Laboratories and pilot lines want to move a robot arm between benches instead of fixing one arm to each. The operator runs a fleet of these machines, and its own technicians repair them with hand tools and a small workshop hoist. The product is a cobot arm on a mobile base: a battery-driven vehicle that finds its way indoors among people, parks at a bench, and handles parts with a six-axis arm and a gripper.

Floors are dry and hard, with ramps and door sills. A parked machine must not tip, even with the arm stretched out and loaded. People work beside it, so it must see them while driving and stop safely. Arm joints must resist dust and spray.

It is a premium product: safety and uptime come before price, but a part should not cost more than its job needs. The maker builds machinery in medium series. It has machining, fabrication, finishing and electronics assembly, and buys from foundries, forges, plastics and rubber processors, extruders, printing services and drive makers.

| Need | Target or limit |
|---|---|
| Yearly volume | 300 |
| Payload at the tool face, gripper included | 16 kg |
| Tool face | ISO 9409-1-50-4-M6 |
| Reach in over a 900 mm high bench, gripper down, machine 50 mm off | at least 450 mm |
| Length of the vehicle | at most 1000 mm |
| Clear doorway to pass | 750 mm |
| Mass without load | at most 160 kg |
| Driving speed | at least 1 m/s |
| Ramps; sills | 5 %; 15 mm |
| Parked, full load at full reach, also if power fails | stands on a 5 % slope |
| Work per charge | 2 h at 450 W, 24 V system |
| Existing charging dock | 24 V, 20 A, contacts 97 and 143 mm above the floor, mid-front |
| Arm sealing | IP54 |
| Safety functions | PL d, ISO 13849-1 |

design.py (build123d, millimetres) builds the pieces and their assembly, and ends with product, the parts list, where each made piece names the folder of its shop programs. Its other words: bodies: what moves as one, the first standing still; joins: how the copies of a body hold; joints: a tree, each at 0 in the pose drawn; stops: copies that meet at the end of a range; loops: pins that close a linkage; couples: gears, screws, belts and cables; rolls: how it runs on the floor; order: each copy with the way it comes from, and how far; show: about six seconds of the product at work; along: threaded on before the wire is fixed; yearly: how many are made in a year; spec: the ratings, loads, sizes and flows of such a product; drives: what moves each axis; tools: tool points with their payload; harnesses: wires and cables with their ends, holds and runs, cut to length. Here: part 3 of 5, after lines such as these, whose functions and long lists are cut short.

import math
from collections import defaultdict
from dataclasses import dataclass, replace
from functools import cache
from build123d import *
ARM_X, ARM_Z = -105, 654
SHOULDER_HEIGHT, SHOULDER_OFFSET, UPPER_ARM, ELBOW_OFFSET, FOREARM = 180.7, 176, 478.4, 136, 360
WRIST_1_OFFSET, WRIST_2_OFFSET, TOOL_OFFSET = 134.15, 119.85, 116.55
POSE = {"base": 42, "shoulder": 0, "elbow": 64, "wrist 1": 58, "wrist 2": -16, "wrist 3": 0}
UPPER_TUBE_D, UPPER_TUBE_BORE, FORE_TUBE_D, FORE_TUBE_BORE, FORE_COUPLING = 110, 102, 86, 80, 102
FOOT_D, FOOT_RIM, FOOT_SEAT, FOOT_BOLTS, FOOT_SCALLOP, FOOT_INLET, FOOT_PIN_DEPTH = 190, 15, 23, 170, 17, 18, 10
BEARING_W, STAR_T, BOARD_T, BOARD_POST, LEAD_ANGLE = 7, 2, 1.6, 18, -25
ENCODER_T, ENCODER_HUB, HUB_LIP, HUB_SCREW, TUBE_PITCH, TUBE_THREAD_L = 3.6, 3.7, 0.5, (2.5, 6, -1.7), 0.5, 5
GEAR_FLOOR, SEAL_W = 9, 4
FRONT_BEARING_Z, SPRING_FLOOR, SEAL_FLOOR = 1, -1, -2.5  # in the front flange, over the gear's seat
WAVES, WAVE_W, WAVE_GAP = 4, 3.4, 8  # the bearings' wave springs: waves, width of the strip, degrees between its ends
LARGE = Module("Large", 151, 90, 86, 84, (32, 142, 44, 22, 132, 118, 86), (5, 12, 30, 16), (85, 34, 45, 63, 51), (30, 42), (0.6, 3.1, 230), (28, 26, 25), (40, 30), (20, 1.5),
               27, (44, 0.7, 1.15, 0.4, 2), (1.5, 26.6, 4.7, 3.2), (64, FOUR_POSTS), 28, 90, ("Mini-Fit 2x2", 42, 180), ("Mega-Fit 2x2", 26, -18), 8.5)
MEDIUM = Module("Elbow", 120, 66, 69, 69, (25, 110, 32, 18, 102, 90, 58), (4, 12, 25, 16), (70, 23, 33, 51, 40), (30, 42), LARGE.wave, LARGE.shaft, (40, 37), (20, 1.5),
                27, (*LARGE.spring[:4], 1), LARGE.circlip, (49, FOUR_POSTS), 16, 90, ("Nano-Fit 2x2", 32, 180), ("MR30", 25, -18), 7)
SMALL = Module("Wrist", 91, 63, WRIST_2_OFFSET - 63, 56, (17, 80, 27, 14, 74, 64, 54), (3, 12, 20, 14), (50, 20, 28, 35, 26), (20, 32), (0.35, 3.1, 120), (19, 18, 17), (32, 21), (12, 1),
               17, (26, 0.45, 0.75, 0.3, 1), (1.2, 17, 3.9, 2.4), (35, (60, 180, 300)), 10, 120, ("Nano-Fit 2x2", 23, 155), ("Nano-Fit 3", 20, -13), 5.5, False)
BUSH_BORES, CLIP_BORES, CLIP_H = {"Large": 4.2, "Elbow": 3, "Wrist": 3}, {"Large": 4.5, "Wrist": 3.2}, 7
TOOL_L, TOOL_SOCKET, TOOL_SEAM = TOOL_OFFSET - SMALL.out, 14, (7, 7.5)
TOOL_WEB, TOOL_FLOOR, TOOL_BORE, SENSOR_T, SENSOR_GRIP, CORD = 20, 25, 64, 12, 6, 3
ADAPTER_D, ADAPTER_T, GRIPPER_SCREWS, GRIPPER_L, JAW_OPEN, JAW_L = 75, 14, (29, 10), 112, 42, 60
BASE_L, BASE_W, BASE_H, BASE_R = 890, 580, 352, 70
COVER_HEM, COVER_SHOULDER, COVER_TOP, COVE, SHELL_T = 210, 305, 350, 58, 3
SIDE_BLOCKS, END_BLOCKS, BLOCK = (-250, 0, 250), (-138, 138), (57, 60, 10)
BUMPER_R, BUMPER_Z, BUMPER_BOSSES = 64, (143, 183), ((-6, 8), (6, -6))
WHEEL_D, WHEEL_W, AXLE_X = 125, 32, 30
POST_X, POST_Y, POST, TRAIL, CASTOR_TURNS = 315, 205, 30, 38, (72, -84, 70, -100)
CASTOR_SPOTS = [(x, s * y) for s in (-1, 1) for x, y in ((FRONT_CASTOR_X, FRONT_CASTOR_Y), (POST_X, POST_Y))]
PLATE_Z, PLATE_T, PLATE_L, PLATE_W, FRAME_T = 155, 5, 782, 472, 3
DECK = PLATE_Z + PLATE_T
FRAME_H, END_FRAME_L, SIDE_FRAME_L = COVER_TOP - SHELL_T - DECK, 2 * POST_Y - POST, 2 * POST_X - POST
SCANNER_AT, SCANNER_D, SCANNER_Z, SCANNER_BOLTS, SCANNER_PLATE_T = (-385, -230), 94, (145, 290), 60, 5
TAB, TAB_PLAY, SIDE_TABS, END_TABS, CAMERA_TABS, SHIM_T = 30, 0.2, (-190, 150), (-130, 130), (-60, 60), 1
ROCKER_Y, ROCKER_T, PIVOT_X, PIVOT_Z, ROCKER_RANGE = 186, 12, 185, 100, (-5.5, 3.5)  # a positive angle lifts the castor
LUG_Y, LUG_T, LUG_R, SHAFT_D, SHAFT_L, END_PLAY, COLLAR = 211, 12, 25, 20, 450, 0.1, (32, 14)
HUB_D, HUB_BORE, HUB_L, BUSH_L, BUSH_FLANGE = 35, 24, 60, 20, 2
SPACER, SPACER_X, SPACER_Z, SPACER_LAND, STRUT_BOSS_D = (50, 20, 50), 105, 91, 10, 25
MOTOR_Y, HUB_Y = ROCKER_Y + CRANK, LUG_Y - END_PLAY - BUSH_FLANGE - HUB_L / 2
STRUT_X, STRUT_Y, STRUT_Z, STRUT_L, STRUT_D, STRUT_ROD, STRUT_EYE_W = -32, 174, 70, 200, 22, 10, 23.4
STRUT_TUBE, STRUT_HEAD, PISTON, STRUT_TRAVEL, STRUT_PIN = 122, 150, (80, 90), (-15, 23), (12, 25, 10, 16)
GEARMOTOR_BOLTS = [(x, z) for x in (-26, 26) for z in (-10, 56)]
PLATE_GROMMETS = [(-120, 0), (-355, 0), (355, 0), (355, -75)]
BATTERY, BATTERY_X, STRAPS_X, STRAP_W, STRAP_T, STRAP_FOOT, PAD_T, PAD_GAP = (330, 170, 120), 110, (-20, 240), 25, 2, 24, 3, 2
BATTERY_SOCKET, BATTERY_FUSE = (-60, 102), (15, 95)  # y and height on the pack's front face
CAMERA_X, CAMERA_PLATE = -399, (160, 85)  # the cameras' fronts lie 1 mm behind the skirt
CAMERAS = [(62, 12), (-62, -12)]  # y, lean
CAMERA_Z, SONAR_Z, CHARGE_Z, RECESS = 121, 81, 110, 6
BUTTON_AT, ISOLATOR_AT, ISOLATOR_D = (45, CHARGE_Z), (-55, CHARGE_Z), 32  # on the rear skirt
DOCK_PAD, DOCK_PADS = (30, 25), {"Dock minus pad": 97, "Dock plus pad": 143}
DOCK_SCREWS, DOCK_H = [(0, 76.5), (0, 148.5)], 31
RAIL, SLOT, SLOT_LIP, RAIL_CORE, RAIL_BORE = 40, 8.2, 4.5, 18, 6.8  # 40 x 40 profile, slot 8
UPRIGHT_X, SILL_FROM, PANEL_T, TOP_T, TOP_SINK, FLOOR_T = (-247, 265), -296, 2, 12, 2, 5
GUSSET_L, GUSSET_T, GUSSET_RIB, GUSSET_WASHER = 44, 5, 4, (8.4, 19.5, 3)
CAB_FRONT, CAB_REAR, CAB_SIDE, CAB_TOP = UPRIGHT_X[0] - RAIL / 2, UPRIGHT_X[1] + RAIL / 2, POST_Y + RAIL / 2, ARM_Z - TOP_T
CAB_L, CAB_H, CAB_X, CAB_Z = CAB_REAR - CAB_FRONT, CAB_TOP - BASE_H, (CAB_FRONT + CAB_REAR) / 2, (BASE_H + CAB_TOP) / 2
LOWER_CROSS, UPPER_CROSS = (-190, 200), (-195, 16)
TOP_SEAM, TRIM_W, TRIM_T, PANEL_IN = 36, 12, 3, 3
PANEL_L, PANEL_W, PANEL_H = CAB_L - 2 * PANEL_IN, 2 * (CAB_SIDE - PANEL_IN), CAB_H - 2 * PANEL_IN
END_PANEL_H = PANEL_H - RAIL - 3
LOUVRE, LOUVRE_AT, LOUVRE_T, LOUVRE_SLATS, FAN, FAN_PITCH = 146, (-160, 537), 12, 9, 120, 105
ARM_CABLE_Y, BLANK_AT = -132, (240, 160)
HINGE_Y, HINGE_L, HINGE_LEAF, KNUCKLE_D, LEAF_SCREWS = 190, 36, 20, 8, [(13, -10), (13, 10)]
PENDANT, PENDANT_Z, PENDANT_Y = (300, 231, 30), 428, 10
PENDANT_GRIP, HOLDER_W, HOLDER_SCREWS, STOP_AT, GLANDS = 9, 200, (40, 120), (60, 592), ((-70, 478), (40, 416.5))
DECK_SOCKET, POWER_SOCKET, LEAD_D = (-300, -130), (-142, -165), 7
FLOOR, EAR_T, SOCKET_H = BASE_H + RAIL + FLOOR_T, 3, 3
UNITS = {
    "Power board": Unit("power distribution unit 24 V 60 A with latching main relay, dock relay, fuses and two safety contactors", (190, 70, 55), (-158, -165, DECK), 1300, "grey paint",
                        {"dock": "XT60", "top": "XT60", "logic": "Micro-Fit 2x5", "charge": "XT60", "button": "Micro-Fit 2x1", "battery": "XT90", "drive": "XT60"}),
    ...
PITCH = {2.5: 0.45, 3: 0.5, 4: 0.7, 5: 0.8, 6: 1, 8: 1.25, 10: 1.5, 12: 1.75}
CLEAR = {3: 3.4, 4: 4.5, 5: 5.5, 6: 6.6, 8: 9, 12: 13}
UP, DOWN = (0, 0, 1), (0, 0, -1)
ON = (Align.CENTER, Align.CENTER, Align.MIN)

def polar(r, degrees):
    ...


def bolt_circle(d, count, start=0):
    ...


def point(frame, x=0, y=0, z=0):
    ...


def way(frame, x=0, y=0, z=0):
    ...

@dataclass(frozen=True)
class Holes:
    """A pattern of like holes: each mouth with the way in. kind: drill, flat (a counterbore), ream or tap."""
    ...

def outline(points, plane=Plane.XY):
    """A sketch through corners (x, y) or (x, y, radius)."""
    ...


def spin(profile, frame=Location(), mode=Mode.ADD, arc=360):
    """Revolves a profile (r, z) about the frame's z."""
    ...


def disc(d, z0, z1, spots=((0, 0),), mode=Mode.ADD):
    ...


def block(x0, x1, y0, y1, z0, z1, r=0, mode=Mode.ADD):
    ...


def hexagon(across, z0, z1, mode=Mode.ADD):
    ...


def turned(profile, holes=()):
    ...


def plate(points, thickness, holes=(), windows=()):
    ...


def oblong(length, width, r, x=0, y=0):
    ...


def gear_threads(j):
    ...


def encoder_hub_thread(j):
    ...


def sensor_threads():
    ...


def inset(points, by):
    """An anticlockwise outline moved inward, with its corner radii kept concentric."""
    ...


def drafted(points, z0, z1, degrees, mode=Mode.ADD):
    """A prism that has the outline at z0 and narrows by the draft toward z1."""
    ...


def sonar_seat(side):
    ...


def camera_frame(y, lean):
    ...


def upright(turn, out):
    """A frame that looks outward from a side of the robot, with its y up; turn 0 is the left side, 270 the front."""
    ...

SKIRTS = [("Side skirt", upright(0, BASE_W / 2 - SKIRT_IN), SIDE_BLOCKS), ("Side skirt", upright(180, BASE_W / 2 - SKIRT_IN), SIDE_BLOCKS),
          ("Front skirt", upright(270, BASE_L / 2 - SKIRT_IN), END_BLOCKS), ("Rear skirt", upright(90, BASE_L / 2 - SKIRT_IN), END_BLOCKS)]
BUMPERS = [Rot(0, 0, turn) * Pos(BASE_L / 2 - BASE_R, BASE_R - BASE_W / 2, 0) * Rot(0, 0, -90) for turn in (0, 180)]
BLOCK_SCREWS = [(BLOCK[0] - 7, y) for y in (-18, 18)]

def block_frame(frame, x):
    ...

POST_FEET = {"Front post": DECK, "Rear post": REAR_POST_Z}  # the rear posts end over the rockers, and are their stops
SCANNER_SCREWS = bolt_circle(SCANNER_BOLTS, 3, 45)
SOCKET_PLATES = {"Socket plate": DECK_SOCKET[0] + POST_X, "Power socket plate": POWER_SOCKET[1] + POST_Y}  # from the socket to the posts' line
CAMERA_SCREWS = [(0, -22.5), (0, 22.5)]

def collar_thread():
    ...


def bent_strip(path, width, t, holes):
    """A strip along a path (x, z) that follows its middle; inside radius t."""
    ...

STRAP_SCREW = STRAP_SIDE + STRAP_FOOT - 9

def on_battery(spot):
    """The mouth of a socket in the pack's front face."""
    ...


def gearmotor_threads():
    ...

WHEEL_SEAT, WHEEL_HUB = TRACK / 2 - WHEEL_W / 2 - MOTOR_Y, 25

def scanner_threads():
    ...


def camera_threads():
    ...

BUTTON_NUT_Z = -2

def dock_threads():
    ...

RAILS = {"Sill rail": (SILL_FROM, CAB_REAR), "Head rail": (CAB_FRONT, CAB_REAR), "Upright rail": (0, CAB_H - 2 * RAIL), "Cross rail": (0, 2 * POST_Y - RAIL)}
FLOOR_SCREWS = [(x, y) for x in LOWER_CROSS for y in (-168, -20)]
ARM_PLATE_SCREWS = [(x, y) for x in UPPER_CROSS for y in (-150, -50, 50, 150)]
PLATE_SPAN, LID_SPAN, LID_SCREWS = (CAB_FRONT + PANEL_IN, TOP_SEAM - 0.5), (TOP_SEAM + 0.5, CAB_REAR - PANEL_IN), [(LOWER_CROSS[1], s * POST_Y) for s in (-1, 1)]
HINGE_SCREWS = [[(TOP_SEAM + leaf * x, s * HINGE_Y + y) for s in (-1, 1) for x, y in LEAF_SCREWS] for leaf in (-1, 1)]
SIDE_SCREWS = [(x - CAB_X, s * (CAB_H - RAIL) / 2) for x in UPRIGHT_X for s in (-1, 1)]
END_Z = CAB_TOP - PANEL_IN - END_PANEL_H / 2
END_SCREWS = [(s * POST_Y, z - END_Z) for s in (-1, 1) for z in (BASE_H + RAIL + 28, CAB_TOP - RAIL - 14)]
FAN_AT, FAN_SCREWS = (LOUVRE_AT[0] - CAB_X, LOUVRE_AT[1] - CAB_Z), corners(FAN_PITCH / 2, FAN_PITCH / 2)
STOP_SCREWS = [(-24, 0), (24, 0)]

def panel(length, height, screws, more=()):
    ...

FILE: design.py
STOP_SPOT, FRONT_GLAND, REAR_GLAND = (-STOP_AT[0], STOP_AT[1] - END_Z), (-GLANDS[0][0], GLANDS[0][1] - END_Z), (GLANDS[1][0], GLANDS[1][1] - END_Z)
HOLDER_SPOTS = [(PENDANT_Y + s * HOLDER_SCREWS[0], PENDANT_Z + HOLDER_SCREWS[1] - END_Z) for s in (-1, 1)]


def make_front_panel():
    return panel(PANEL_W, END_PANEL_H, END_SCREWS, [(20.3, [FRONT_GLAND]), (20, [STOP_SPOT]), (4, [(STOP_SPOT[0] + x, STOP_SPOT[1] + y) for x, y in STOP_SCREWS])])


def make_rear_panel():
    return panel(PANEL_W, END_PANEL_H, END_SCREWS + HOLDER_SPOTS, [(12.3, [REAR_GLAND])])


TRIM_SECTION = [(-TRIM_T, -PANEL_T), (0, -PANEL_T), (0, 0), (TRIM_W - TRIM_T, 0), (TRIM_W - TRIM_T, TRIM_T, 1.5), (-TRIM_T, TRIM_T, 2.5)]
# The top's long trims part at the seam, so that the lid can swing; each with its span, its side and its mitred end
TOP_TRIMS = {"Left plate trim": (PLATE_SPAN, 0, -1), "Right plate trim": (PLATE_SPAN, 180, 1), "Left lid trim": (LID_SPAN, 0, 1), "Right lid trim": (LID_SPAN, 180, -1)}
TRIMS = {"Long trim": PANEL_L, "Cross trim": PANEL_W, "Side trim": PANEL_H, "End trim": END_PANEL_H} | {name: b - a for name, ((a, b), *_) in TOP_TRIMS.items()}


def mitres(name):
    return TOP_TRIMS[name][2:] if name in TOP_TRIMS else (-1, 1)


@cache
def make_trim(name):
    half = TRIMS[name] / 2
    with BuildPart() as trim:
        extrude(outline(TRIM_SECTION, Plane.YZ), half + TRIM_W, both=True)
        block(-half - TRIM_W * (-1 in mitres(name)), half + TRIM_W * (1 in mitres(name)), -TRIM_W, TRIM_W, -TRIM_W, TRIM_W, mode=Mode.INTERSECT)
        for s in mitres(name):
            split(bisect_by=Plane((s * half, 0, 0), z_dir=(-s, -1, 0)))
    return trim.part


LOUVRE_WINDOW = oblong(112, 96, 2)


def louvre_skin():
    pitch, half = 96 / LOUVRE_SLATS, LOUVRE_T / 2
    with BuildPart() as skin:
        drafted(oblong(LOUVRE, LOUVRE, 5), 0, LOUVRE_T, 5)
        drafted(LOUVRE_WINDOW, LOUVRE_T, half, 3, Mode.SUBTRACT)
        for y in (pitch * (k - LOUVRE_SLATS / 2) for k in range(1, LOUVRE_SLATS)):
            extrude(outline([(y - 2, half), (y + 2.5, half), (y - 0.4, LOUVRE_T), (y - 1.7, LOUVRE_T)], Plane.YZ), 57, both=True)
    return skin.part


def louvre_room():
    with BuildPart() as room:
        drafted(oblong(LOUVRE - 4, LOUVRE - 4, 3), 0, LOUVRE_T - 2, 5)
        drafted(inset(LOUVRE_WINDOW, -2), LOUVRE_T, LOUVRE_T / 2, 3, Mode.SUBTRACT)
        with Locations(*FAN_SCREWS):
            Cone(3.4, 3.7, LOUVRE_T, align=ON, mode=Mode.SUBTRACT)
        disc(2.8, 0, LOUVRE_T - 2, FAN_SCREWS)
    return room.part


def make_louvre():
    skin, room = louvre_skin(), louvre_room()
    with BuildPart() as louvre:
        add(skin)
        add(room, mode=Mode.SUBTRACT)
    return louvre.part


def make_filter_mat():
    return plate(oblong(LOUVRE - 5.5, 97, 2), LOUVRE_T / 2)


def make_fan_frame():
    with BuildPart() as fan:
        block(-FAN / 2, FAN / 2, -FAN / 2, FAN / 2, -25, 0, 6)
        disc(FAN - 4.4, -25, 0, mode=Mode.SUBTRACT)
        disc(4.3, -25, 0, FAN_SCREWS, Mode.SUBTRACT)
        with Locations((0, 0, -25)), PolarLocations(FAN / 4, 4, 45):
            Box(FAN / 2, 3.4, 3, align=ON)
        disc(42, -25, -22)
        disc(8, -22, -6)
    return fan.part


def make_fan_rotor():
    with BuildPart() as rotor:
        disc(42, -21.8, -2)
        with Locations(*[Rot(0, 0, 360 * k / 7) * Pos(36, 0, -11.5) * Rot(35, 0, 0) for k in range(7)]):
            Box(38, 20, 1.2)
        disc(8.1, -22, -5.9, mode=Mode.SUBTRACT)
    return rotor.part


def make_stop_box():
    with BuildPart() as box:
        block(-34, 34, -34, 34, 0, 44, 8)
        disc(28, 44, 52)
        disc(2.8, 0, 12, STOP_SCREWS, Mode.SUBTRACT)
    return box.part


def make_stop_button():  # it latches in when struck; its travel is left out
    return turned([(0, 0), (11, 0), (11, 6), (19, 7), (18, 20, 4), (0, 20)])


def make_gland(m, cable):
    with BuildPart() as gland:
        spin([(0, -8), (m / 2, -8), (m / 2, 5), (m / 2 + 2, 6), (m / 2 + 2, 22, 4), (0, 22)])
        hexagon(m + 3, 0, 3.5)
        disc(cable, -8, 22, mode=Mode.SUBTRACT)
    return gland.part


PENDANT_BACK = TRIM_T + 0.3 + PENDANT_GRIP
HOLDER_DEPTH = PENDANT_BACK + PENDANT[2] + 0.2 + PANEL_T / 2
HOLDER_PATH = [(PANEL_T / 2, HOLDER_SCREWS[1] + 20), (PANEL_T / 2, -PANEL_T / 2), (HOLDER_DEPTH, -PANEL_T / 2), (HOLDER_DEPTH, 16), tuple(point(Pos(HOLDER_DEPTH, 16), *polar(12, 60))[:2])]  # the flared lip leads the pendant in


def holder_holes():
    return [Holes("screws", [((0, s * HOLDER_SCREWS[0], HOLDER_SCREWS[1]), (1, 0, 0)) for s in (-1, 1)], CLEAR[5], PANEL_T)]


def make_pendant_holder():
    return bent_strip(HOLDER_PATH, HOLDER_W, PANEL_T, holder_holes())


PENDANT_SCREEN, PENDANT_STOP, PENDANT_LEAD = oblong(262, 164, 2, 0, -6), (20, 96), (-128, -101)


def make_pendant_case():
    with BuildPart() as case:
        extrude(outline(oblong(*PENDANT[:2], 18)), PENDANT[2] - 9, dir=UP)
        fillet(case.faces().sort_by(Axis.Z)[0].edges(), 6)
        block(-60, 60, -105, 70, -PENDANT_GRIP, 0, 15)
        for x in (-HOLDER_SCREWS[0], HOLDER_SCREWS[0]):  # T-slots for the holder's studs
            mouth = [(x + s * half, y) for s in (1, -1) for half, y in ((10, -110), (3.6, -75), (3.6, 11))[::s]]
            extrude(outline(mouth, Plane.XY.offset(-PENDANT_GRIP)), PENDANT_GRIP - 0.5, dir=UP, mode=Mode.SUBTRACT)
            ramp = [(-110, -8.7), (-105, -8.7), (-75, -5.8), (11, -5.8), (11, -0.5), (-110, -0.5)]  # it catches heads that start 3 mm off
            extrude(outline(ramp, Plane.YZ.offset(x)), 12, both=True, mode=Mode.SUBTRACT)
    return case.part


def make_pendant_bezel():
    t = PENDANT[2]
    with BuildPart() as bezel:
        extrude(outline(oblong(*PENDANT[:2], 18), Plane.XY.offset(t - 9)), 9, dir=UP)
        fillet(bezel.faces().sort_by(Axis.Z)[-1].edges(), 3)
        disc(16, t, t + 3, [(PENDANT_STOP[0] - 45, PENDANT_STOP[1])])
        extrude(outline(PENDANT_SCREEN, Plane.XY.offset(t - 3)), 3, dir=UP, mode=Mode.SUBTRACT)
    return bezel.part


def make_pendant_screen():
    return plate(inset(PENDANT_SCREEN, 1.2), 2.5)


def make_pendant_sleeve():
    return turned([(0, 0), (7, 0), (7, 6), (4.5, 26), (0, 26)])


# ================================================================ pieces
PIECES, PLACES, BODIES = {}, defaultdict(list), defaultdict(list, {"chassis": []})
JOINS, JOINTS, LOOPS, COUPLES, DRIVES, STOPS, ORDER = [], [], [], [], [], [], []
ALU, STEEL, SHEET = "aluminium 6061-T6", "mild steel S235", "aluminium 5052-H32"
CAST = "aluminium A356"  # the foundry delivers it as A356-T6, with 170 MPa of yield for the clamp lips
GREY, BLUE = "#7d7f82 paint", "#8db8dc plastic"


def made(material, finish, *names):
    for name in names:
        PIECES[name] = {"folder": name.lower().replace(" ", "_"), "material": material, "finish": finish}


def bought(name, sold_as, material, finish, grams, threads=()):
    PIECES[name] = {"bought": sold_as, "material": material, "finish": finish, "grams": grams, **({"threads": list(threads)} if threads else {})}


def female(h):
    return [{"male": False, "d": h.d, "pitch": h.pitch, "from": list(at), "to": list(Vector(at) + Vector(along) * h.depth)} for at, along in h.mouths]


def thread(d, pitch, z0, z1, male=True):
    return [{"male": male, "d": d, "pitch": pitch, "from": [0, 0, z0], "to": [0, 0, z1]}]


# Gear: continuous (limit of the average), repeated peak and tilting torque, grams. Motor: torque, speed, grams of stack, windings and rotor.
# Joint: continuous torque, which is under the gear's and under the motor's x 101 x 0.75; the controller's limits of torque and speed.
# 16 kg at full reach ask 253 N m of the shoulder, 117 of the elbow and 36 of wrist 1.
# Disc springs press each brake star on its friction ring with 720, 360 and 200 N: it slips at 3.6, 1.8 and 0.68 N m, which is 364, 182 and 69 N m at the joint.
RATINGS = {"Large": ((281, 433, 580, 2940), (3.55, 2100, 505, 140, 280), (265, 330, 120)), "Elbow": ((140, 204, 258, 1310), (1.6, 3400, 244, 86, 143), (120, 150, 180)),
           "Wrist": ((51, 70, 124, 570), (0.6, 3800, 121, 32, 70), (45, 54, 180))}

for j in (LARGE, MEDIUM, SMALL):
    (rated, peak, moment, grams), (torque, rpm, stack, windings, rotor), _ = RATINGS[j.size]
    gear = (f"strain wave reducer, high-torque hat type size {j.gear[0]}, 100 to 1, {rated} N m on average, {peak} N m peak, "
            f"with crossed roller bearing for {moment} N m, bored and drilled to order")
    motor = f"frameless servo motor {j.motor[0]} x {j.motor[1]}, 48 V, {torque} N m, {rpm} rpm"
    made(CAST, GREY, f"{j.size} housing")
    made("PC-ABS", BLUE, f"{j.size} cap")
    made("rubber NBR", "black rubber", f"{j.size} flat ring")
    made("foam", "grey foam", f"{j.size} gasket")  # closed-cell EPDM
    made("aluminium 7075-T6", "aluminium", f"{j.size} output flange")
    made(ALU, "aluminium", f"{j.size} front flange", f"{j.size} cable tube")
    made("PTFE", "white plastic", f"{j.size} wear ring")
    made("alloy steel 42CrMo4", "bright steel", f"{j.size} rotor shaft")
    made("FR4", "green", f"{j.size} drive board")
    bought(f"{j.size} gear flexspline", gear, "alloy steel", "grey steel", round(0.3 * grams))
    bought(f"{j.size} gear output", gear, "bearing steel", "bright steel", round(0.6 * grams), female(gear_threads(j)))
    bought(f"{j.size} wave generator", gear, "alloy steel", "bright steel", round(0.1 * grams))
    bought(f"{j.size} wire bush", f"slit grommet, bore {BUSH_BORES[j.size]}, for a {j.tube[0] + 2} hole in a {BOARD_T} board", "silicone", "black rubber", 1.8 if j.clamped else 0.8)
    bought(f"{j.size} stator", motor, "laminated silicon steel", "steel", stack)
    bought(f"{j.size} end winding", motor, "copper, potted", "copper", windings / 2)
    bought(f"{j.size} rotor", motor, "steel ring with neodymium magnets", "nickel", rotor)
for j, number, grams in ((LARGE, 6806, 24), (SMALL, 6804, 18)):
    bore, d = j.bearing
    for part in ("inner", "outer"):
        bought(f"{j.size} bearing {part}", f"deep groove ball bearing {number}-2RS, {bore} x {d} x {BEARING_W}", "bearing steel", "bright steel", grams / 2)
    made("steel C45", "blackened steel", f"{j.size} brake star")
    for name, track in (("shaft seal", j.shaft[0]), ("inner seal", j.shaft[2])):
        bought(f"{j.size} {name}", f"radial lip seal {track} x {track + 2 * SEAL_W} x {SEAL_W}", "rubber NBR", "black rubber", 3)
    made("phosphor bronze", "bronze", f"{j.size} friction ring")
    (outside, t, rise, *_), (thick, groove, *_) = j.spring, j.circlip
    bought(f"{j.size} disc spring", f"disc spring to order, {outside} x {bore - 1.8:g} x {t}, {t + rise:g} high", "spring steel", "blackened steel", round(t * (outside ** 2 - (bore - 2) ** 2) / 162, 1))
    bought(f"{j.size} circlip", f"shaft circlip DIN 471 {bore - 2} x {thick}, groove {groove} x {thick + 0.1:g}", "spring steel", "blackened steel", round(groove ** 2 / 250, 1))
    strip, free, force = j.wave
    bought(f"{j.size} wave spring", f"gap-type bearing preload wave spring to order, for bore {d}, {WAVE_W} x {strip}, {WAVES} waves, {free} high, {force} N at {FRONT_BEARING_Z - SPRING_FLOOR}",
           "spring steel", "blackened steel", round(strip * WAVE_W * (d - WAVE_W) / 41, 1))
    for name in ("disc spring", "circlip", "wave spring"):
        PIECES[f"{j.size} {name}"]["flexible"] = True
    bought(f"{j.size} motor encoder ring", f"reflective optical code disc with index, on a set-screw hub, bore {bore - 2}", "aluminium", "aluminium", 12 if j.clamped else 9, female(encoder_hub_thread(j)))
    bought(f"{j.size} output encoder ring", f"two-pole magnetic encoder ring, absolute, diametral N42SH, on a hub M{j.tube[0]} x {TUBE_PITCH} with locking patch", "stainless steel", "dark grey",
           16 if j.clamped else 11, thread(j.tube[0], TUBE_PITCH, -ENCODER_T, -HUB_LIP, False))

CLAMPS = {LARGE.d: "Large", MEDIUM.d: "Elbow", FORE_COUPLING: "Forearm"}
made("aluminium 7075-T6", "aluminium", *[f"{size} clamp {half}" for size in CLAMPS.values() for half in ("half", "tapped half")])
made(CAST, GREY, "Long wrist housing", "Elbow bend")
made("rubber NBR", "black rubber", "Forearm flat ring")
made("foam", "black foam", "Battery pad", *[f"{size} foam seal" for size in CLAMPS.values()])
made(ALU, "aluminium", "Foot", "Upper arm tube", "Forearm tube", "Shoulder tube end", "Elbow tube end", "Forearm tube end", "Wrist tube end", "Tool housing", "Tool flange", "Gripper adapter")
made("ABS", "white plastic", "Top cover", "Side skirt", "Front skirt", "Rear skirt", "Skirt block", "Lid")
made("ABS", "black plastic", "Corner bumper", "Louvre")
made(STEEL, "black paint", "Chassis plate", *POST_FEET, "Side frame", "Front frame", "Rear frame", "Scanner plate", *SOCKET_PLATES, "Camera plate", "Pivot lug", "Strut post",
     "Castor pad", "Rocker", "Rocker hub", "Rocker spacer", "Motor plate", "Strut boss", "Castor block", "Battery strap", "Pendant holder", "Floor plate")
made("steel C45", "blackened steel", "Pivot shaft")
made("aluminium 6063-T6", "aluminium", *RAILS)
made(SHEET, "white paint", "Fan panel", "Outlet panel", "Front panel", "Rear panel")
made(ALU, "white paint", "Arm plate")
made("PVC", "black plastic", *TRIMS)

SOLENOID = "pin brake solenoid 48 V 2 W, spring-applied with 0.5 N, 3.5 mm stroke, 6 mm hardened pin in a hardened guide"
GRIPPER = "electric two-finger gripper 24 V, 84 mm stroke, 235 N, with motor, encoder, self-locking worm and rack"
GEARMOTOR = "brushless motor 24 V 250 W, geared 18 to 1, 13 N m, 170 rpm, with encoder, a second sine-cosine safety encoder and spring brake 1.5 N m"
CASTOR, DRIVE_WHEEL = "swivel castor 125 x 32 with M12 stem and locking patch, 100 kg", "keyed drive wheel 125 x 32, polyurethane tread, bore 17"
TEACH_PENDANT, STOP_STATION, AXIAL_FAN = "teach pendant, 12 inch, with emergency stop", "emergency stop box 68 x 68 x 72, 2 NC", "axial fan 120 x 120 x 25, 24 V 4 W"
bought("Brake solenoid", SOLENOID, "steel", "zinc steel", 24)
bought("Brake pin", SOLENOID, "hardened steel", "bright steel", 4.4)
for length in (BOARD_POST, SMALL.cap_post, MEDIUM.cap_post, LARGE.cap_post):
    bought(f"Standoff M3x{length}", f"male-female hexagon standoff M3 x {length} + 6, 5.5 across flats, brass", "brass", "brass", round(0.22 * length, 1), thread(3, 0.5, 0, -6) + thread(3, 0.5, length, length - 6.5, False))
bought("Screw band", "skived PTFE strip 8 x 0.25", "PTFE", "white plastic", 1.2)
PIECES["Screw band"]["flexible"] = True
bought("Clocking pin", "coiled pin 4 x 8, ISO 8750", "spring steel", "blackened steel", 0.5)
bought("Cross pin", "grooved pin 4 x 8, ISO 8740", "stainless steel 304", "aluminium", 0.8)
bought("Force sensor", "six-axis force and torque sensor 64 x 12 with tool I/O board, 48 V to 24 V, and potted bus leads", "aluminium", "aluminium", 95, female(sensor_threads()))
bought("Tool socket", "M8 panel socket, 8 pins, with leads", "brass", "nickel", 8, thread(8, 1, 0, -9))
bought("Gripper body", GRIPPER, "aluminium", "black paint", 850)
bought("Gripper jaw", GRIPPER, "aluminium", "black paint", 55)
bought("Cable elbow", "conduit elbow M12 x 1.5", "PA6", "black plastic", 8, thread(12, 1.5, 0, -10))
bought("Gearmotor", GEARMOTOR, "aluminium and steel", "dark grey paint", 3400, female(gearmotor_threads()))
bought("Gearmotor shaft", GEARMOTOR, "steel", "bright steel", 130, thread(6, 1, WHEEL_SEAT + WHEEL_HUB - 0.5, WHEEL_SEAT + WHEEL_HUB - 16.5, False))
bought("Drive wheel hub", DRIVE_WHEEL, "cast iron", "black paint", 950)
bought("Drive tyre", DRIVE_WHEEL, "polyurethane", "#2f6fc0 plastic", 140)
bought("Wheel washer", "plain washer 6.4 x 30 x 1.6", "steel", "zinc steel", 8)
bought("Pivot bush", "oiled bronze flange bush 20 x 24 x 20, flange 28 x 2", "sintered bronze", "bronze", 21)
bought("Pivot collar", "set collar DIN 705 A, 20 x 32 x 14", "steel", "zinc steel", 52, female(collar_thread()))
STRUT = "rigidly locking gas strut 10 x 22, 38 stroke, 150 N, holds 3000 N, with a 24 V 8 W release solenoid"
bought("Strut cylinder", STRUT, "steel", "black paint", 230)
bought("Strut rod", STRUT, "steel", "bright steel", 190)
bought("Strut pin", "shoulder screw ISO 7379 12 x 25, M10, with locking patch", "alloy steel", "blackened steel", 47, thread(STRUT_PIN[2], PITCH[STRUT_PIN[2]], 0, -STRUT_PIN[3]))
bought("Edge guard", "self-gripping edge guard for 3 mm plate, 310 long", "rubber EPDM", "black rubber", 9)
bought("Long edge guard", "self-gripping edge guard for 3 mm plate, 460 long", "rubber EPDM", "black rubber", 13)
bought("Scanner shim", "peelable laminated shim 5.3 x 12 x 1, in layers of 0.05", "stainless steel 304", "stainless steel", 0.7)
bought("Castor stem", CASTOR, "steel", "zinc steel", 170, thread(12, 1.75, PLATE_Z, PLATE_Z + 25))
bought("Castor fork", CASTOR, "steel", "#9a9da2 paint", 450)
bought("Castor wheel", CASTOR, "polyurethane on polyamide", "#6c6e74 plastic", 380)
bought("Battery", "lithium NMC battery 24 V 50 Ah with protection board, thermistor, fuse holder and XT90 socket", "cells in a plastic case", "black plastic", 11000)
bought("Battery fuse", "maxi blade fuse 50 A 58 V", "PA6 and tinned zinc", "red plastic", 6)
bought("Safety scanner", "safety laser scanner 24 V, 270 degrees", "aluminium and polycarbonate", "black plastic", 1200, female(scanner_threads()))
bought("Depth camera", "stereo depth camera 90 x 25 x 25, USB", "aluminium", "black paint", 72, female(camera_threads()))
bought("Ultrasonic sensor", "ultrasonic distance sensor 24 V with a socket in its M10 stud", "ABS", "black plastic", 30, thread(10, 1, 0, -10))
bought("Charging socket", "charging socket 24 V 20 A, M20, with leads", "PA6", "black plastic", 35, thread(20, 1.5, 0, -14))
PUSH_BUTTON = "panel push button 12 mm, momentary, flush, 2 A"
bought("Power button", PUSH_BUTTON, "stainless steel 304", "stainless steel", 5.8, thread(12, 0.75, 0, -12))
bought("Power button nut", PUSH_BUTTON, "brass", "nickel", 1.1, thread(12, 0.75, BUTTON_NUT_Z, BUTTON_NUT_Z - 3, False))
ISOLATOR, DOCK_CONTACTS = "rotary battery isolator switch 48 V 100 A, M32, with detents and finger-safe box terminals", "two-pole charging contact plate 24 V 20 A, with leads"
bought("Isolator", ISOLATOR, "PA6", "black plastic", 70, thread(ISOLATOR_D, 1.5, 0, -14))
bought("Isolator knob", ISOLATOR, "PA6", "black plastic", 6)
bought("Dock block", DOCK_CONTACTS, "PA6", "black plastic", 50, female(dock_threads()))
for pad in DOCK_PADS:
    bought(pad, DOCK_CONTACTS, "brass", "nickel", 42)
bought("Deck socket", "signal socket, 12 pins, M20, with leads", "PA6", "black plastic", 35, thread(20, 1.5, 0, -14))
bought("Deck plug", "signal plug, 12 pins, push-pull, field-wired", "PA6", "black plastic", 45)
bought("Power socket", "power socket 24 V 30 A, two poles, M20, with leads", "PA6", "black plastic", 35, thread(20, 1.5, 0, -14))
bought("Power plug", "power plug 24 V 30 A, two poles, push-pull", "PA6", "black plastic", 45)
LOCK_NUTS = {10: (1, 13, 3), 12: (1.5, 17, 5), 20: (1.5, 24, 5), ISOLATOR_D: (1.5, 36, 5)}
for (m, (pitch, _, height)), grams in zip(LOCK_NUTS.items(), (1.7, 5.5, 7.5, 13)):
    bought(f"Back nut M{m}", f"thin back nut M{m} x {pitch}", "brass", "nickel", grams, thread(m, pitch, 0, height, False))
for size, bore in CLIP_BORES.items():
    bought(f"{size} wire clip", f"push-in wire clip, bore {bore}, for a 4 hole, heat-stabilised", "PA6", "black plastic", 0.25)
bought("Tie mount", "self-adhesive cable tie mount 19 x 19", "PA6", "white plastic", 0.8)
bought("Light band", "flexible RGB LED strip 24 V 20 W, self-adhesive", "silicone", "white plastic", 110)
bought("Chassis grommet", "open grommet, bore 34, for a 40 hole in 5 mm plate", "rubber", "black rubber", 7)
bought("Top grommet", "open grommet, bore 18, for a 24 hole in 12 mm plate", "rubber", "black rubber", 7)
for name, unit in UNITS.items():
    bought(name, unit.sold_as, "cased electronics", unit.finish, unit.grams)
for m in (5, 8):
    bought(f"Slot nut M{m}", f"slide-in nut with sprung ball for slot 8, M{m}", "mild steel", "zinc steel", 12, thread(m, PITCH[m], 2 - SLOT_LIP, -SLOT_LIP - 5.5, False))
bought("Gusset", "die-cast gusset bracket 44 x 40 x 40 for slot 8 profile, 1000 N", "zinc", "aluminium", 130)
bought("Gusset cap", "push-in cover cap for a gusset bracket 44 x 40 x 40", "PA6", "black plastic", 5)
bought("Gusset washer", "hardened washer 8.4 x 19.5 x 3", "steel", "zinc steel", 5.7)
HINGE_LEAVES = {"Hinge fixed leaf": 180, "Hinge lid leaf": 0}
for leaf in HINGE_LEAVES:
    bought(leaf, "butt hinge 36 x 40 x 2, stainless", "stainless steel 304", "stainless steel", 16)
bought("Blanking plug", "ribbed blanking plug for a 32 hole", "LDPE", "white plastic", 3)
bought("Filter mat", "filter fleece G3 for a 120 fan", "felt", "black felt", 3)
bought("Fan frame", AXIAL_FAN, "PBT", "black plastic", 100)
bought("Fan rotor", AXIAL_FAN, "PBT", "black plastic", 70)
bought("Stop box", STOP_STATION, "ABS", "yellow plastic", 120)
bought("Stop button", STOP_STATION, "PA6", "red plastic", 14)
bought("Gland M20", "nylon gland M20 x 1.5 for a 7 cable", "PA6", "black plastic", 12, thread(20, 1.5, 0, -8))
bought("Gland M12", "nylon gland M12 x 1.5 for a 7 cable", "PA6", "black plastic", 5, thread(12, 1.5, 0, -8))
bought("Pendant stud", "shoulder screw 6 x 5, M5, with locking patch", "stainless steel 304", "stainless steel", 5, thread(5, 0.8, 0, -9.5))
bought("Pendant case", TEACH_PENDANT, "PC-ABS", "#55585c plastic", 900)
bought("Pendant bezel", TEACH_PENDANT, "PC-ABS", BLUE, 250)
bought("Pendant screen", TEACH_PENDANT, "glass", "#b9bcb8 plastic", 400)
bought("Pendant stop button", TEACH_PENDANT, "PA6", "red plastic", 14)
bought("Pendant sleeve", TEACH_PENDANT, "TPE", "black rubber", 5)

SCREW_KINDS = {"Cap": "ISO4762 M", "Button": "ISO7380 M", "Countersunk": "ISO10642 M", "Set": "ISO4026 M", "Tapping": "TAPPING "}
PIECES.update({"Nut M5": {"bought": "ISO4032 M5"}, "Tool seal": {"bought": f"ORING {TOOL_BORE - 5}x{CORD}"},
               "Foot dowel": {"bought": "ISO2338 8x20"}, "Tool dowel": {"bought": "ISO2338 6x12"}})


# ================================================================ assembly
FLIP, PATCH = Rot(180, 0, 0), "locking patch"


def copy(piece, frame, body="chassis"):
    PLACES[piece].append(frame)
    BODIES[body].append(f"{piece}-{len(PLACES[piece])}")
    return BODIES[body][-1]


def step(steps, copies, side=None, travel=0, **words):
    steps.append({"put": copies, **({"from": list(side), "travel": travel} if side else {}), **words})
    return copies


def put(steps, piece, frame, side=None, travel=0, body="chassis", join=None, **words):
    name, = step(steps, [copy(piece, frame, body)], side, travel, **words)
    if join:
        JOINS.append([name, *join])
    return name


def screws(steps, kind, m, length, frame, spots=((0, 0),), body="chassis", well=0, lock="thread lock"):
    """Screws whose heads seat on the frame's xy plane; those that touch plastics have a dry patch, as thread lock cracks them."""
    piece = f"Tapping screw {m}x{length}" if kind == "Tapping" else f"{kind} screw M{m}x{length}, {lock}"
    PIECES[piece] = {"bought": f"{SCREW_KINDS[kind]}{m}x{length}"}
    return step(steps, [copy(piece, frame * Pos(x, y, 0), body) for x, y in spots], way(frame, z=1), length + well + 5)


def group(name):
    ORDER.append({"group": name, "steps": []})
    return ORDER[-1]["steps"]


def hinge(name, on, moves, frame, sense=1, **words):
    JOINTS.append({"name": name, "type": "hinge", "on": on, "moves": moves, "at": point(frame), "axis": way(frame, z=sense), **words})


def build_chassis():
    """MIG fillet welds throughout. The jig holds the posts by their threads, and carries the scanner plates and the socket plates."""
    deck = put(ORDER, "Chassis plate", Pos(0, 0, PLATE_Z))
    for turn in (0, 180):
        put(ORDER, "Pivot lug", Pos(PIVOT_X, 0, 0) * upright(turn, LUG_Y), DOWN, 30, join=(deck, "weld"))
    put(ORDER, "Camera plate", upright(270, -CAMERA_X), DOWN, 30, join=(deck, "weld"))
    sides = [put(ORDER, "Side frame", Pos(0, s * (POST_Y + (POST - FRAME_T) / 2) + FRAME_T / 2, DECK) * Rot(90, 0, 0), UP, 30, join=(deck, "weld")) for s in (-1, 1)]
    for end, turn, x in (("Front", 270, -POST_X), ("Rear", 90, POST_X)):
        wall = put(ORDER, f"{end} frame", Pos(0, 0, DECK) * upright(turn, POST_X + POST / 2 - FRAME_T), UP, 30, join=(deck, "weld"))
        for side, y in zip(sides, (-POST_Y, POST_Y)):
            post = put(ORDER, f"{end} post", Pos(x, y, POST_FEET[f"{end} post"]), UP, 200)
            JOINS.extend([post, other, "weld"] for other in [wall, side] + [deck] * (end == "Front"))
    for k, spot in enumerate(CASTOR_SPOTS[::2], 1):
        pad = put(ORDER, "Castor pad", Pos(*spot, DECK), UP, 200)
        JOINS.extend([pad, other, "weld"] for other in (deck, f"Front post-{k}"))
    for turn, post in ((0, "Front post-1"), (180, "Rear post-2")):
        frame = Rot(0, 0, turn) * Pos(*SCANNER_AT, SCANNER_Z[1] + SHIM_T)
        put(ORDER, "Scanner plate", frame, way(frame, -1), 60, join=(post, "weld"))
    put(ORDER, "Socket plate", Pos(*DECK_SOCKET, DECK + FRAME_H - FRAME_T), UP, 30, join=("Front frame-1", "weld"))
    put(ORDER, "Power socket plate", Pos(*POWER_SOCKET, DECK + FRAME_H - FRAME_T) * Rot(0, 0, 90), UP, 30, join=(sides[0], "weld"))
    for side, turn in zip(sides, (180, 0)):
        post = put(ORDER, "Strut post", Pos(STRUT_X, 0, DECK) * Rot(0, 0, turn) * Pos(0, POST_Y - FRAME_T), UP, 200)
        JOINS.extend([post, other, "weld"] for other in (deck, side))


def build_wheel_drive(side, s):
    """MIG fillet welds, in a jig that holds the hub's bore square to the gearmotor's seat."""
    arm, wheel, out = f"{side} rocker", f"{side} wheel", (0, s, 0)
    across = lambda x, y, z: Pos(x, 0, z) * upright(90 + 90 * s, y)
    on_edge = lambda y: Pos(0, s * (y + ROCKER_T / 2) + ROCKER_T / 2, 0) * Rot(90, 0, 0)
    pivot, axle = across(PIVOT_X, HUB_Y, PIVOT_Z), across(AXLE_X, MOTOR_Y, WHEEL_D / 2)
    steps = group(f"{side} drive")
    rocker = put(steps, "Rocker", on_edge(ROCKER_Y), body=arm)
    hub = put(steps, "Rocker hub", pivot, out, 60, arm, (rocker, "weld"))
    put(steps, "Castor block", Pos(POST_X, s * ROCKER_Y, PLATE_Z) * Rot(0, 0, 90 - 90 * s), DOWN, 40, arm, (rocker, "weld"))
    spacer = put(steps, "Rocker spacer", Pos(SPACER_X, s * (MOTOR_Y - SPACER[1] / 2), SPACER_Z), out, 30, arm, (rocker, "weld"))
    nose = put(steps, "Motor plate", on_edge(MOTOR_Y), out, 30, arm, (spacer, "weld"))
    put(steps, "Strut boss", across(STRUT_X, ROCKER_Y, STRUT_Z), (0, -s, 0), 80, arm, (nose, "weld"))
    for mouth in (pivot, pivot * FLIP):
        put(steps, "Pivot bush", mouth * Pos(0, 0, HUB_L / 2), way(mouth, z=1), 25, arm, (hub, "press"))
    motor = step(steps, [copy("Gearmotor", axle, arm), copy("Gearmotor shaft", axle, wheel)], (0, -s, 0), 60)
    screws(steps, "Cap", 6, 25, axle * Pos(0, 0, ROCKER_T), GEARMOTOR_BOLTS, arm)
    step(steps, [copy(piece, axle * Pos(0, 0, WHEEL_SEAT), wheel) for piece in ("Drive wheel hub", "Drive tyre")], out, 40)
    put(steps, "Wheel washer", axle * Pos(0, 0, WHEEL_SEAT + WHEEL_HUB), out, 20, wheel)
    screws(steps, "Cap", 6, 16, axle * Pos(0, 0, WHEEL_SEAT + WHEEL_HUB + 1.6), body=wheel)
    step(ORDER, [f"@{side} drive"], DOWN, 170)
    hinge(arm, "chassis", arm, pivot, -s, range=list(ROCKER_RANGE), holds_by="load")  # the floor sets it
    for at, pair in zip(ROCKER_RANGE, ([nose, "Chassis plate-1"], [rocker, f"Rear post-{1 + (s > 0)}"])):
        STOPS.append({"joint": arm, "at": at, "between": pair})
    hinge(wheel, arm, wheel, axle, s)
    DRIVES.append({"joint": wheel, "by": motor, "rated": 13, "peak": 30, "speed": 1020, "brake": True})


def build_pivot():
    """The shaft goes through lugs, hubs and collars; each collar then sets its rocker's end play."""
    middle, sides = Pos(PIVOT_X, 0, PIVOT_Z), (0, 180)
    collars = [middle * upright(turn, LUG_Y - HUB_L - 2 * (BUSH_FLANGE + END_PLAY) - COLLAR[1]) for turn in sides]
    step(ORDER, [copy("Pivot collar", frame) for frame in collars], DOWN, 100)
    put(ORDER, "Pivot shaft", middle * Rot(90, 0, 0), (0, -1, 0), SHAFT_L + 20)
    for turn, frame in zip(sides, collars):
        screws(ORDER, "Set", 6, 8, frame * Pos(0, -SHAFT_D / 2 - 8, COLLAR[1] / 2) * Rot(90, 0, 0))
        screws(ORDER, "Set", 6, 16, middle * upright(turn, LUG_Y) * Pos(0, -SHAFT_D / 2 - 16, LUG_T / 2) * Rot(90, 0, 0))


def build_strut(side, s):
    """It drops in through the chassis plate, and is pinned to boss and post from the inside."""
    arm, rod, cylinder, frame = f"{side} rocker", f"{side} strut rod", f"{side} strut cylinder", Pos(STRUT_X, s * STRUT_Y, STRUT_Z)
    pair = step(ORDER, [copy("Strut cylinder", frame, cylinder), copy("Strut rod", frame, rod)], UP, 300)
    for y, z, body in ((ROCKER_Y, STRUT_Z, arm), (POST_Y - FRAME_T - POST / 2, STRUT_Z + STRUT_L, "chassis")):
        put(ORDER, "Strut pin", Pos(STRUT_X, s * y, z) * Rot(90 * s, 0, 0), (0, -s, 0), 45, body)
    hinge(f"{side} strut eye", "chassis", rod, frame * Pos(0, 0, STRUT_L) * Rot(-90, 0, 0), range=[-2, 2])
    JOINTS.append({"name": f"{side} strut", "type": "slide", "on": rod, "moves": cylinder, "at": point(frame, z=STRUT_TUBE - 5), "axis": list(UP), "range": list(STRUT_TRAVEL), "holds_by": pair})
    LOOPS.append({"between": [cylinder, arm], "at": point(frame), "axis": [0, 1, 0]})

def build_castor(name, x, y, turn):
    frame, carrier = Pos(x, y, 0) * Rot(0, 0, turn), "chassis" if x < 0 else f"{name.split()[1]} rocker"
    axle = frame * Pos(TRAIL, 0, WHEEL_D / 2) * Rot(90, 0, 0)
    step(ORDER, [copy("Castor stem", frame, carrier), copy("Castor fork", frame, f"{name} fork"), copy("Castor wheel", axle, f"{name} castor wheel")], DOWN, 40)
    hinge(f"{name} swivel", carrier, f"{name} fork", frame * Pos(0, 0, 140))
    hinge(f"{name} castor wheel", f"{name} fork", f"{name} castor wheel", axle)


def panel_mount(steps, piece, m, frame, thickness):
    """A threaded body through a wall, with its back nut."""
    name = put(steps, piece, frame, way(frame, z=1), 16)
    put(steps, f"Back nut M{m}", frame * Pos(0, 0, -thickness) * FLIP, way(frame, z=-1), 16)
    return name


def mount_units(floor, side, travel):
    for name, unit in UNITS.items():
        if unit.at[2] == floor:
            if name == "Power board":  # it slides in under the power socket's plate
                put(ORDER, name, Pos(*unit.at), path=[[0, 0, 20], [0, 90, 0], [0, 0, travel]])
            else:
                put(ORDER, name, Pos(*unit.at), side, travel)
            screws(ORDER, "Cap", 4, 8, Pos(0, 0, floor + EAR_T), unit.ears, lock=PATCH)


SIDES, CASTORS = (("left", -1), ("right", 1)), ("front left", "rear left", "front right", "rear right")
DOCK_FRAME, ISOLATOR_FRAME = upright(270, FRAME_T - CAMERA_X), SKIRTS[3][1] * Pos(*ISOLATOR_AT, 0)
CAMERA_FRAMES = [DOCK_FRAME * camera_frame(*camera) for camera in CAMERAS]
SOCKET_FRAME, POWER_FRAME, BATTERY_FRAME = Pos(*DECK_SOCKET, DECK + FRAME_H), Pos(*POWER_SOCKET, DECK + FRAME_H), Pos(BATTERY_X, 0, DECK)
ON_STRAP = DECK + BATTERY[2] + PAD_GAP + STRAP_T
TIE_MOUNTS = {**{f"{lead} {k}": (f"Battery strap-{k}", Pos(x, y, ON_STRAP)) for lead, y in (("isolator", -73), ("charge", -48), ("button", -20), ("sonar", 50)) for k, x in enumerate(STRAPS_X, 1)},
              "stop": ("Battery strap-1", Pos(STRAPS_X[0], 10, ON_STRAP)), "scanner": ("Computer-1", Pos(-200, 10, DECK + UNITS["Computer"].size[2])),
              "logic 1": ("Chassis plate-1", Pos(-152, -50, DECK) * Rot(0, 0, 90)), "logic 2": ("Chassis plate-1", Pos(-143, 60, DECK) * Rot(0, 0, 90)), "logic 3": ("Battery strap-1", Pos(STRAPS_X[0], 73, ON_STRAP)),
              "lock 1": ("Chassis plate-1", Pos(-82, -50, DECK) * Rot(0, 0, 90)), "lock 2": ("Chassis plate-1", Pos(-82, 60, DECK) * Rot(0, 0, 90)),
              "fan": ("Arm plate-1", Pos(-50, -110, CAB_TOP) * Rot(0, 0, 90) * FLIP)}


def stick_tie_mounts(*holders):
    for holder, frame in TIE_MOUNTS.values():
        if holder in holders:
            put(ORDER, "Tie mount", frame, way(frame, z=1), 185, join=(holder, "glue"))


def build_base():
    build_chassis()
    for frame in CAMERA_FRAMES:
        put(ORDER, "Depth camera", frame, (-1, 0, 0), 30)
        screws(ORDER, "Button", 3, 6, frame * Pos(0, 0, -FRAME_T) * FLIP, CAMERA_SCREWS)
    step(ORDER, [copy("Dock block", DOCK_FRAME), *[copy(pad, DOCK_FRAME * Pos(0, z, DOCK_H)) for pad, z in DOCK_PADS.items()]], (-1, 0, 0), 30)
    screws(ORDER, "Cap", 4, 10, DOCK_FRAME * Pos(0, 0, -FRAME_T) * FLIP, [(x, -y) for x, y in DOCK_SCREWS], lock=PATCH)
    for side, s in SIDES:
        build_wheel_drive(side, s)
    build_pivot()
    for side, s in SIDES:
        build_strut(side, s)
    for name, (x, y), turn in zip(CASTORS, CASTOR_SPOTS, CASTOR_TURNS):
        build_castor(name, x, y, turn)
    step(ORDER, [copy("Chassis grommet", Pos(x, y, PLATE_Z)) for x, y in PLATE_GROMMETS], UP, 20)
    band = put(ORDER, "Light band", Pos(0, 0, COVER_HEM + 6), in_place="wound")
    walls = ["Side frame-1", "Side frame-2", "Front frame-1", "Rear frame-1"]
    JOINS.extend([band, wall, "glue"] for wall in walls)
    for turn in (270, 90):
        for k in (-1, 0, 1):
            put(ORDER, "Edge guard", Pos(0, k * END_FRAME_L / 3, DECK) * upright(turn, POST_X + POST / 2 - FRAME_T), in_place="wound")
    put(ORDER, "Long edge guard", Pos(-SIDE_FRAME_L / 3, 0, DECK) * upright(180, POST_Y + POST / 2 - FRAME_T), in_place="wound")  # under the light band's lead
    for end, turn in (("front", 0), ("rear", 180)):
        frame = Rot(0, 0, turn) * Pos(*SCANNER_AT, 0)
        steps = group(f"{end} scanner")
        put(steps, "Safety scanner", frame)
        step(steps, [copy("Scanner shim", frame * Pos(x, y, SCANNER_Z[1])) for x, y in SCANNER_SCREWS], UP, 10)  # peeled until the scan plane lies level
        step(ORDER, [f"@{end} scanner"], way(frame, -1), 100)
        screws(ORDER, "Button", 5, 12, frame * Pos(0, 0, SCANNER_Z[1] + SHIM_T + SCANNER_PLATE_T), SCANNER_SCREWS)
    mount_units(DECK, UP, 200)
    battery = put(ORDER, "Battery", BATTERY_FRAME, UP, 200)
    for k, x in enumerate(STRAPS_X, 1):
        steps = group(f"padded strap {k}")
        strap = put(steps, "Battery strap", Pos(x, 0, DECK) * Rot(0, 0, 90))
        put(steps, "Battery pad", Pos(x, 0, DECK + BATTERY[2]), DOWN, 130, join=(strap, "glue"))  # self-adhesive foam
        step(ORDER, [f"@padded strap {k}"], UP, 200)
        screws(ORDER, "Button", 5, 8, Pos(x, 0, DECK + STRAP_T), [(0, -STRAP_SCREW), (0, STRAP_SCREW)])
    stick_tie_mounts("Battery strap-1", "Battery strap-2", "Computer-1", "Chassis plate-1")
    for piece, frame, inward in (("Deck socket", SOCKET_FRAME, [60, 0, 0]), ("Power socket", POWER_FRAME, [0, 60, 0])):
        put(ORDER, piece, frame, UP, 25)
        put(ORDER, "Back nut M20", frame * Pos(0, 0, -FRAME_T) * FLIP, path=[[0, 0, -16], inward, [0, 0, 60]])
    for k, (piece, frame, xs) in enumerate(SKIRTS, 1):
        steps = group(f"skirt {k}")
        shell = put(steps, piece, frame)
        for x in xs:
            put(steps, "Skirt block", block_frame(frame, x), way(frame, z=-1), 45, join=(shell, "glue"))
        for s in (-1, 1) * (piece != "Side skirt"):
            panel_mount(steps, "Ultrasonic sensor", 10, frame * sonar_seat(s), SHELL_T)
        if piece == "Rear skirt":
            panel_mount(steps, "Charging socket", 20, frame * Pos(0, CHARGE_Z, 0), SHELL_T)
            put(steps, "Power button", frame * Pos(*BUTTON_AT, 0), way(frame, z=1), 28)
            put(steps, "Power button nut", frame * Pos(*BUTTON_AT, -SHELL_T - BUTTON_NUT_Z), way(frame, z=-1), 28)
            isolator = step(steps, [copy("Isolator", ISOLATOR_FRAME), copy("Isolator knob", ISOLATOR_FRAME, "isolator knob")], way(frame, z=1), 40)
            put(steps, f"Back nut M{ISOLATOR_D}", ISOLATOR_FRAME * Pos(0, 0, -SHELL_T) * FLIP, way(frame, z=-1), 40)
            hinge("isolator", "chassis", "isolator knob", ISOLATOR_FRAME, range=[0, 90], holds_by=isolator)
        step(ORDER, [f"@skirt {k}"], way(frame, z=1), 70)
        screws(ORDER, "Cap", 5, 16, Pos(0, 0, DECK + BLOCK[2]), [point(block_frame(frame, x), *spot)[:2] for x in xs for spot in BLOCK_SCREWS], lock=PATCH)
    for frame in BUMPERS:
        put(ORDER, "Corner bumper", frame, UP, 50)
        screws(ORDER, "Cap", 4, 8, frame * Pos(0, 0, DECK + SHELL_T), BUMPER_BOSSES, lock=PATCH)
    put(ORDER, "Battery fuse", BATTERY_FRAME * on_battery(BATTERY_FUSE), (-1, 0, 0), 15, join=(battery, "press"))  # last, so that the base is wired dead; sprung contacts grip its blades
    cover = put(ORDER, "Top cover", Location(), UP, 160)
    JOINS.extend([cover, wall, "rests"] for wall in walls)  # it lifts off once the cabinet is unbolted


SIDE_PANELS = [Pos(CAB_X, 0, CAB_Z) * upright(turn, CAB_SIDE) for turn in (0, 180)]
FRONT_PANEL, REAR_PANEL = Pos(0, 0, END_Z) * upright(270, -CAB_FRONT), Pos(0, 0, END_Z) * upright(90, CAB_REAR)
FAN_FRAME = SIDE_PANELS[0] * Pos(*FAN_AT, 0)
PENDANT_FRAME = Pos(0, PENDANT_Y, PENDANT_Z + PENDANT[1] / 2) * upright(90, CAB_REAR + PANEL_T + PENDANT_BACK)


def build_frame():
    """Slotted rails, screwed into each other's cores; the nuts slide in while the slots are open."""
    steps, low, high = group("frame"), BASE_H + RAIL / 2, CAB_TOP - RAIL / 2

    def ladder(piece, z, crosses, m, spots):
        for s in (-1, 1):
            put(steps, piece, Pos(0, s * POST_Y, z), *([(0, s, 0), 60] if steps else []))
            outside = Pos(0, 0, z) * upright(90 + 90 * s, CAB_SIDE)
            for x, end in zip(UPRIGHT_X, (-1, 1)):
                put(steps, "Slot nut M5", Pos(x, 0, 0) * outside, (end, 0, 0), 70)
            for x in crosses * (s < 0):
                put(steps, "Cross rail", Pos(x, RAIL / 2 - POST_Y, z) * Rot(0, 0, 90), UP, 50)
                for y in (y for u, y in spots if u == x):
                    put(steps, f"Slot nut M{m}", Pos(x, y, z + RAIL / 2) * Rot(0, 0, 90), (0, 1, 0), POST_Y - y)
            screws(steps, "Cap", 8, 45, outside * Pos(0, 0, (RAIL_CORE - RAIL) / 2), [(-s * x, 0) for x in crosses])

    feet = [(x, s * POST_Y) for x in UPRIGHT_X for s in (-1, 1)]
    ladder("Sill rail", low, LOWER_CROSS, 5, FLOOR_SCREWS)
    step(steps, [copy("Upright rail", Pos(x, y, BASE_H + RAIL) * Rot(0, -90, 0)) for x, y in feet], UP, 30)
    screws(steps, "Cap", 8, 45, Pos(0, 0, low - RAIL_CORE / 2) * FLIP, feet)
    for level in (END_SCREWS[::2], END_SCREWS[1::2]):
        step(steps, [copy("Slot nut M5", face * Pos(x, y, 0) * Rot(0, 0, 90)) for face in (FRONT_PANEL, REAR_PANEL) for x, y in level], UP, 200)
    ladder("Head rail", high, UPPER_CROSS, 8, ARM_PLATE_SCREWS)
    step(steps, [copy("Slot nut M8", Pos(x, y, CAB_TOP)) for x, y in LID_SCREWS], (1, 0, 0), 100)
    screws(steps, "Cap", 8, 45, Pos(0, 0, high + RAIL_CORE / 2), feet)
    step(ORDER, ["@frame"], UP, 60)
    for x, post, turn in ((SILL_FROM, -POST_X, 180), (CAB_REAR, POST_X, 0)):
        for y in (-POST_Y, POST_Y):
            frame = Pos(x, y, BASE_H) * Rot(0, 0, turn)
            gusset, seat = put(ORDER, "Gusset", frame, way(frame, 1), 50), Pos(post, y, BASE_H + GUSSET_T)
            put(ORDER, "Gusset washer", seat, UP, 40)
            screws(ORDER, "Button", 8, 20, frame * Pos(GUSSET_T, 0, RAIL / 2) * Rot(0, 90, 0))
            screws(ORDER, "Button", 8, 20, seat * Pos(0, 0, GUSSET_WASHER[2]))
            put(ORDER, "Gusset cap", frame, UP, 40, join=(gusset, "snap"))


def trimmed_panel(piece, frame, long, short):
    steps = group(piece.lower())
    sheet = put(steps, piece, frame)
    for turn in (0, 90, 180, 270):
        trim, other = (short, long) if turn % 180 else (long, short)
        put(steps, trim, frame * Rot(0, 0, turn) * Pos(0, -TRIMS[other] / 2, PANEL_T), way(frame, z=1), 15, join=(sheet, "glue"))
    return steps


def hang_panel(piece, frame, spots):
    step(ORDER, [f"@{piece.lower()}"], way(frame, z=1), 45)
    screws(ORDER, "Button", 5, 12, frame * Pos(0, 0, PANEL_T), spots)


def build_cabinet():
    build_frame()
    put(ORDER, "Floor plate", Pos(0, 0, FLOOR - FLOOR_T), (1, 0, 0), CAB_L + 10)
    screws(ORDER, "Button", 5, 12, Pos(0, 0, FLOOR), FLOOR_SCREWS)
    mount_units(FLOOR, (1, 0, 0), CAB_L)
    put(ORDER, "Power plug", POWER_FRAME, UP, 60, join=("Power socket-1", "press"))  # its push-pull latch holds it
    top = put(ORDER, "Arm plate", Pos(0, 0, CAB_TOP), UP, 30)
    screws(ORDER, "Countersunk", 8, 20, Pos(0, 0, ARM_Z - TOP_SINK), ARM_PLATE_SCREWS, lock=PATCH)
    stick_tie_mounts(top)
    put(ORDER, "Top grommet", Pos(ARM_X, ARM_CABLE_Y, CAB_TOP), UP, 20)
    for x, y in bolt_circle(FOOT_BOLTS, 2):
        put(ORDER, "Foot dowel", Pos(ARM_X + x, y, CAB_TOP + 0.5), UP, 25, join=(top, "press"))
    lid = put(ORDER, "Lid", Pos(0, 0, CAB_TOP), UP, 30)
    screws(ORDER, "Countersunk", 8, 20, Pos(0, 0, ARM_Z - TOP_SINK), LID_SCREWS, lock=PATCH)  # live parts lie under the lid, so it opens only with a key
    for s in (-1, 1):
        step(ORDER, [copy(leaf, Pos(TOP_SEAM, s * HINGE_Y, ARM_Z) * Rot(0, 0, turn)) for leaf, turn in HINGE_LEAVES.items()], UP, 15)
    screws(ORDER, "Button", 4, 12, Pos(0, 0, ARM_Z + PANEL_T), HINGE_SCREWS[0] + HINGE_SCREWS[1], lock=PATCH)
    put(ORDER, "Blanking plug", Pos(*BLANK_AT, ARM_Z), UP, 15, join=(lid, "press"))  # its ribs grip the hole
    for turn, holder in ((270, top), (90, lid)):
        put(ORDER, "Cross trim", Pos(CAB_X, 0, ARM_Z) * Rot(0, 0, turn) * Pos(0, -PANEL_L / 2, 0), UP, 15, join=(holder, "glue"))
    for piece, (span, turn, _) in TOP_TRIMS.items():
        put(ORDER, piece, Pos(sum(span) / 2, 0, ARM_Z) * Rot(0, 0, turn) * Pos(0, -PANEL_W / 2, 0), UP, 15, join=(lid if span is LID_SPAN else top, "glue"))


def close_cabinet():
    steps, face = trimmed_panel("Front panel", FRONT_PANEL, "Cross trim", "End trim"), FRONT_PANEL * Pos(0, 0, PANEL_T)
    step(steps, [copy("Stop box", face * Pos(*STOP_SPOT, 0)), copy("Stop button", face * Pos(*STOP_SPOT, 52))], (-1, 0, 0), 20)
    screws(steps, "Tapping", 3.5, 13, FRONT_PANEL * Pos(*STOP_SPOT, 0) * FLIP, STOP_SCREWS)
    panel_mount(steps, "Gland M20", 20, face * Pos(*FRONT_GLAND, 0), PANEL_T)
    hang_panel("Front panel", FRONT_PANEL, END_SCREWS)
    put(ORDER, "Deck plug", SOCKET_FRAME, UP, 20, join=("Deck socket-1", "press"))  # its push-pull latch holds it

    steps, face = trimmed_panel("Rear panel", REAR_PANEL, "Cross trim", "End trim"), REAR_PANEL * Pos(0, 0, PANEL_T)
    panel_mount(steps, "Gland M12", 12, face * Pos(*REAR_GLAND, 0), PANEL_T)
    holder = put(steps, "Pendant holder", Pos(CAB_REAR + PANEL_T, PENDANT_Y, PENDANT_Z), (1, 0, 0), 20)
    step(steps, [copy("Pendant stud", face * Pos(x, y, PANEL_T)) for x, y in HOLDER_SPOTS], (1, 0, 0), 15)
    step(steps, [copy("Nut M5", REAR_PANEL * Pos(x, y, 0) * FLIP) for x, y in HOLDER_SPOTS], (-1, 0, 0), 15)
    hang_panel("Rear panel", REAR_PANEL, END_SCREWS)
    parts = {"case": (0, 0, 0), "bezel": (0, 0, 0), "screen": (0, 0, PENDANT[2] - 3), "stop button": (*PENDANT_STOP, PENDANT[2]), "sleeve": (*PENDANT_LEAD, PENDANT[2])}
    case, *_ = step(ORDER, [copy(f"Pendant {part}", PENDANT_FRAME * Pos(*at)) for part, at in parts.items()], UP, 240)
    JOINS.append([case, holder, "rests"])  # the studs keep it from tipping and sliding

    steps = trimmed_panel("Fan panel", SIDE_PANELS[0], "Long trim", "Side trim")
    put(steps, "Filter mat", FAN_FRAME * Pos(0, 0, PANEL_T), (0, -1, 0), 15)
    put(steps, "Louvre", FAN_FRAME * Pos(0, 0, PANEL_T), (0, -1, 0), 20)
    step(steps, [copy("Fan frame", FAN_FRAME), copy("Fan rotor", FAN_FRAME, "fan")], (0, 1, 0), 20)
    screws(steps, "Tapping", 3.5, 35, FAN_FRAME * Pos(0, 0, -25) * FLIP, FAN_SCREWS)
    hinge("fan", "chassis", "fan", FAN_FRAME * Pos(0, 0, -12))
    hang_panel("Fan panel", SIDE_PANELS[0], SIDE_SCREWS)
    trimmed_panel("Outlet panel", SIDE_PANELS[1], "Long trim", "Side trim")
    hang_panel("Outlet panel", SIDE_PANELS[1], SIDE_SCREWS)


def beyond(frame, distance, turn):
    """The wrist module whose branch sits on this module's output."""
    return frame * Pos(0, 0, -distance) * Rot(0, 0, turn) * Rot(0, -90, 0)


FOOT_FRAME = Pos(ARM_X, 0, ARM_Z)
BASE_FRAME = FOOT_FRAME * Pos(0, 0, SHOULDER_HEIGHT) * Rot(0, 0, POSE["base"])
SHOULDER_FRAME = BASE_FRAME * Pos(SHOULDER_OFFSET, 0, 0) * Rot(0, 90, 0) * Rot(0, 0, 180 - POSE["shoulder"])
ELBOW_FRAME = SHOULDER_FRAME * Pos(UPPER_ARM, 0, 0) * Rot(0, 0, 180)
BEND_FRAME = SHOULDER_FRAME * Pos(UPPER_ARM, 0, -ELBOW_OFFSET) * Rot(0, 0, -POSE["elbow"])
WRIST_1_FRAME = BEND_FRAME * Pos(FOREARM, 0, 0) * Rot(0, 180, 0)
WRIST_2_FRAME = beyond(WRIST_1_FRAME, WRIST_1_OFFSET, 180 - POSE["wrist 1"])
WRIST_3_FRAME = beyond(WRIST_2_FRAME, WRIST_2_OFFSET, 90 - POSE["wrist 2"])
TOOL_FRAME = WRIST_3_FRAME * Pos(0, 0, -SMALL.out) * Rot(0, 180, 0) * Rot(0, 0, POSE["wrist 3"])
GRIPPER_FRAME = TOOL_FRAME * Pos(0, 0, TOOL_L + ADAPTER_T)
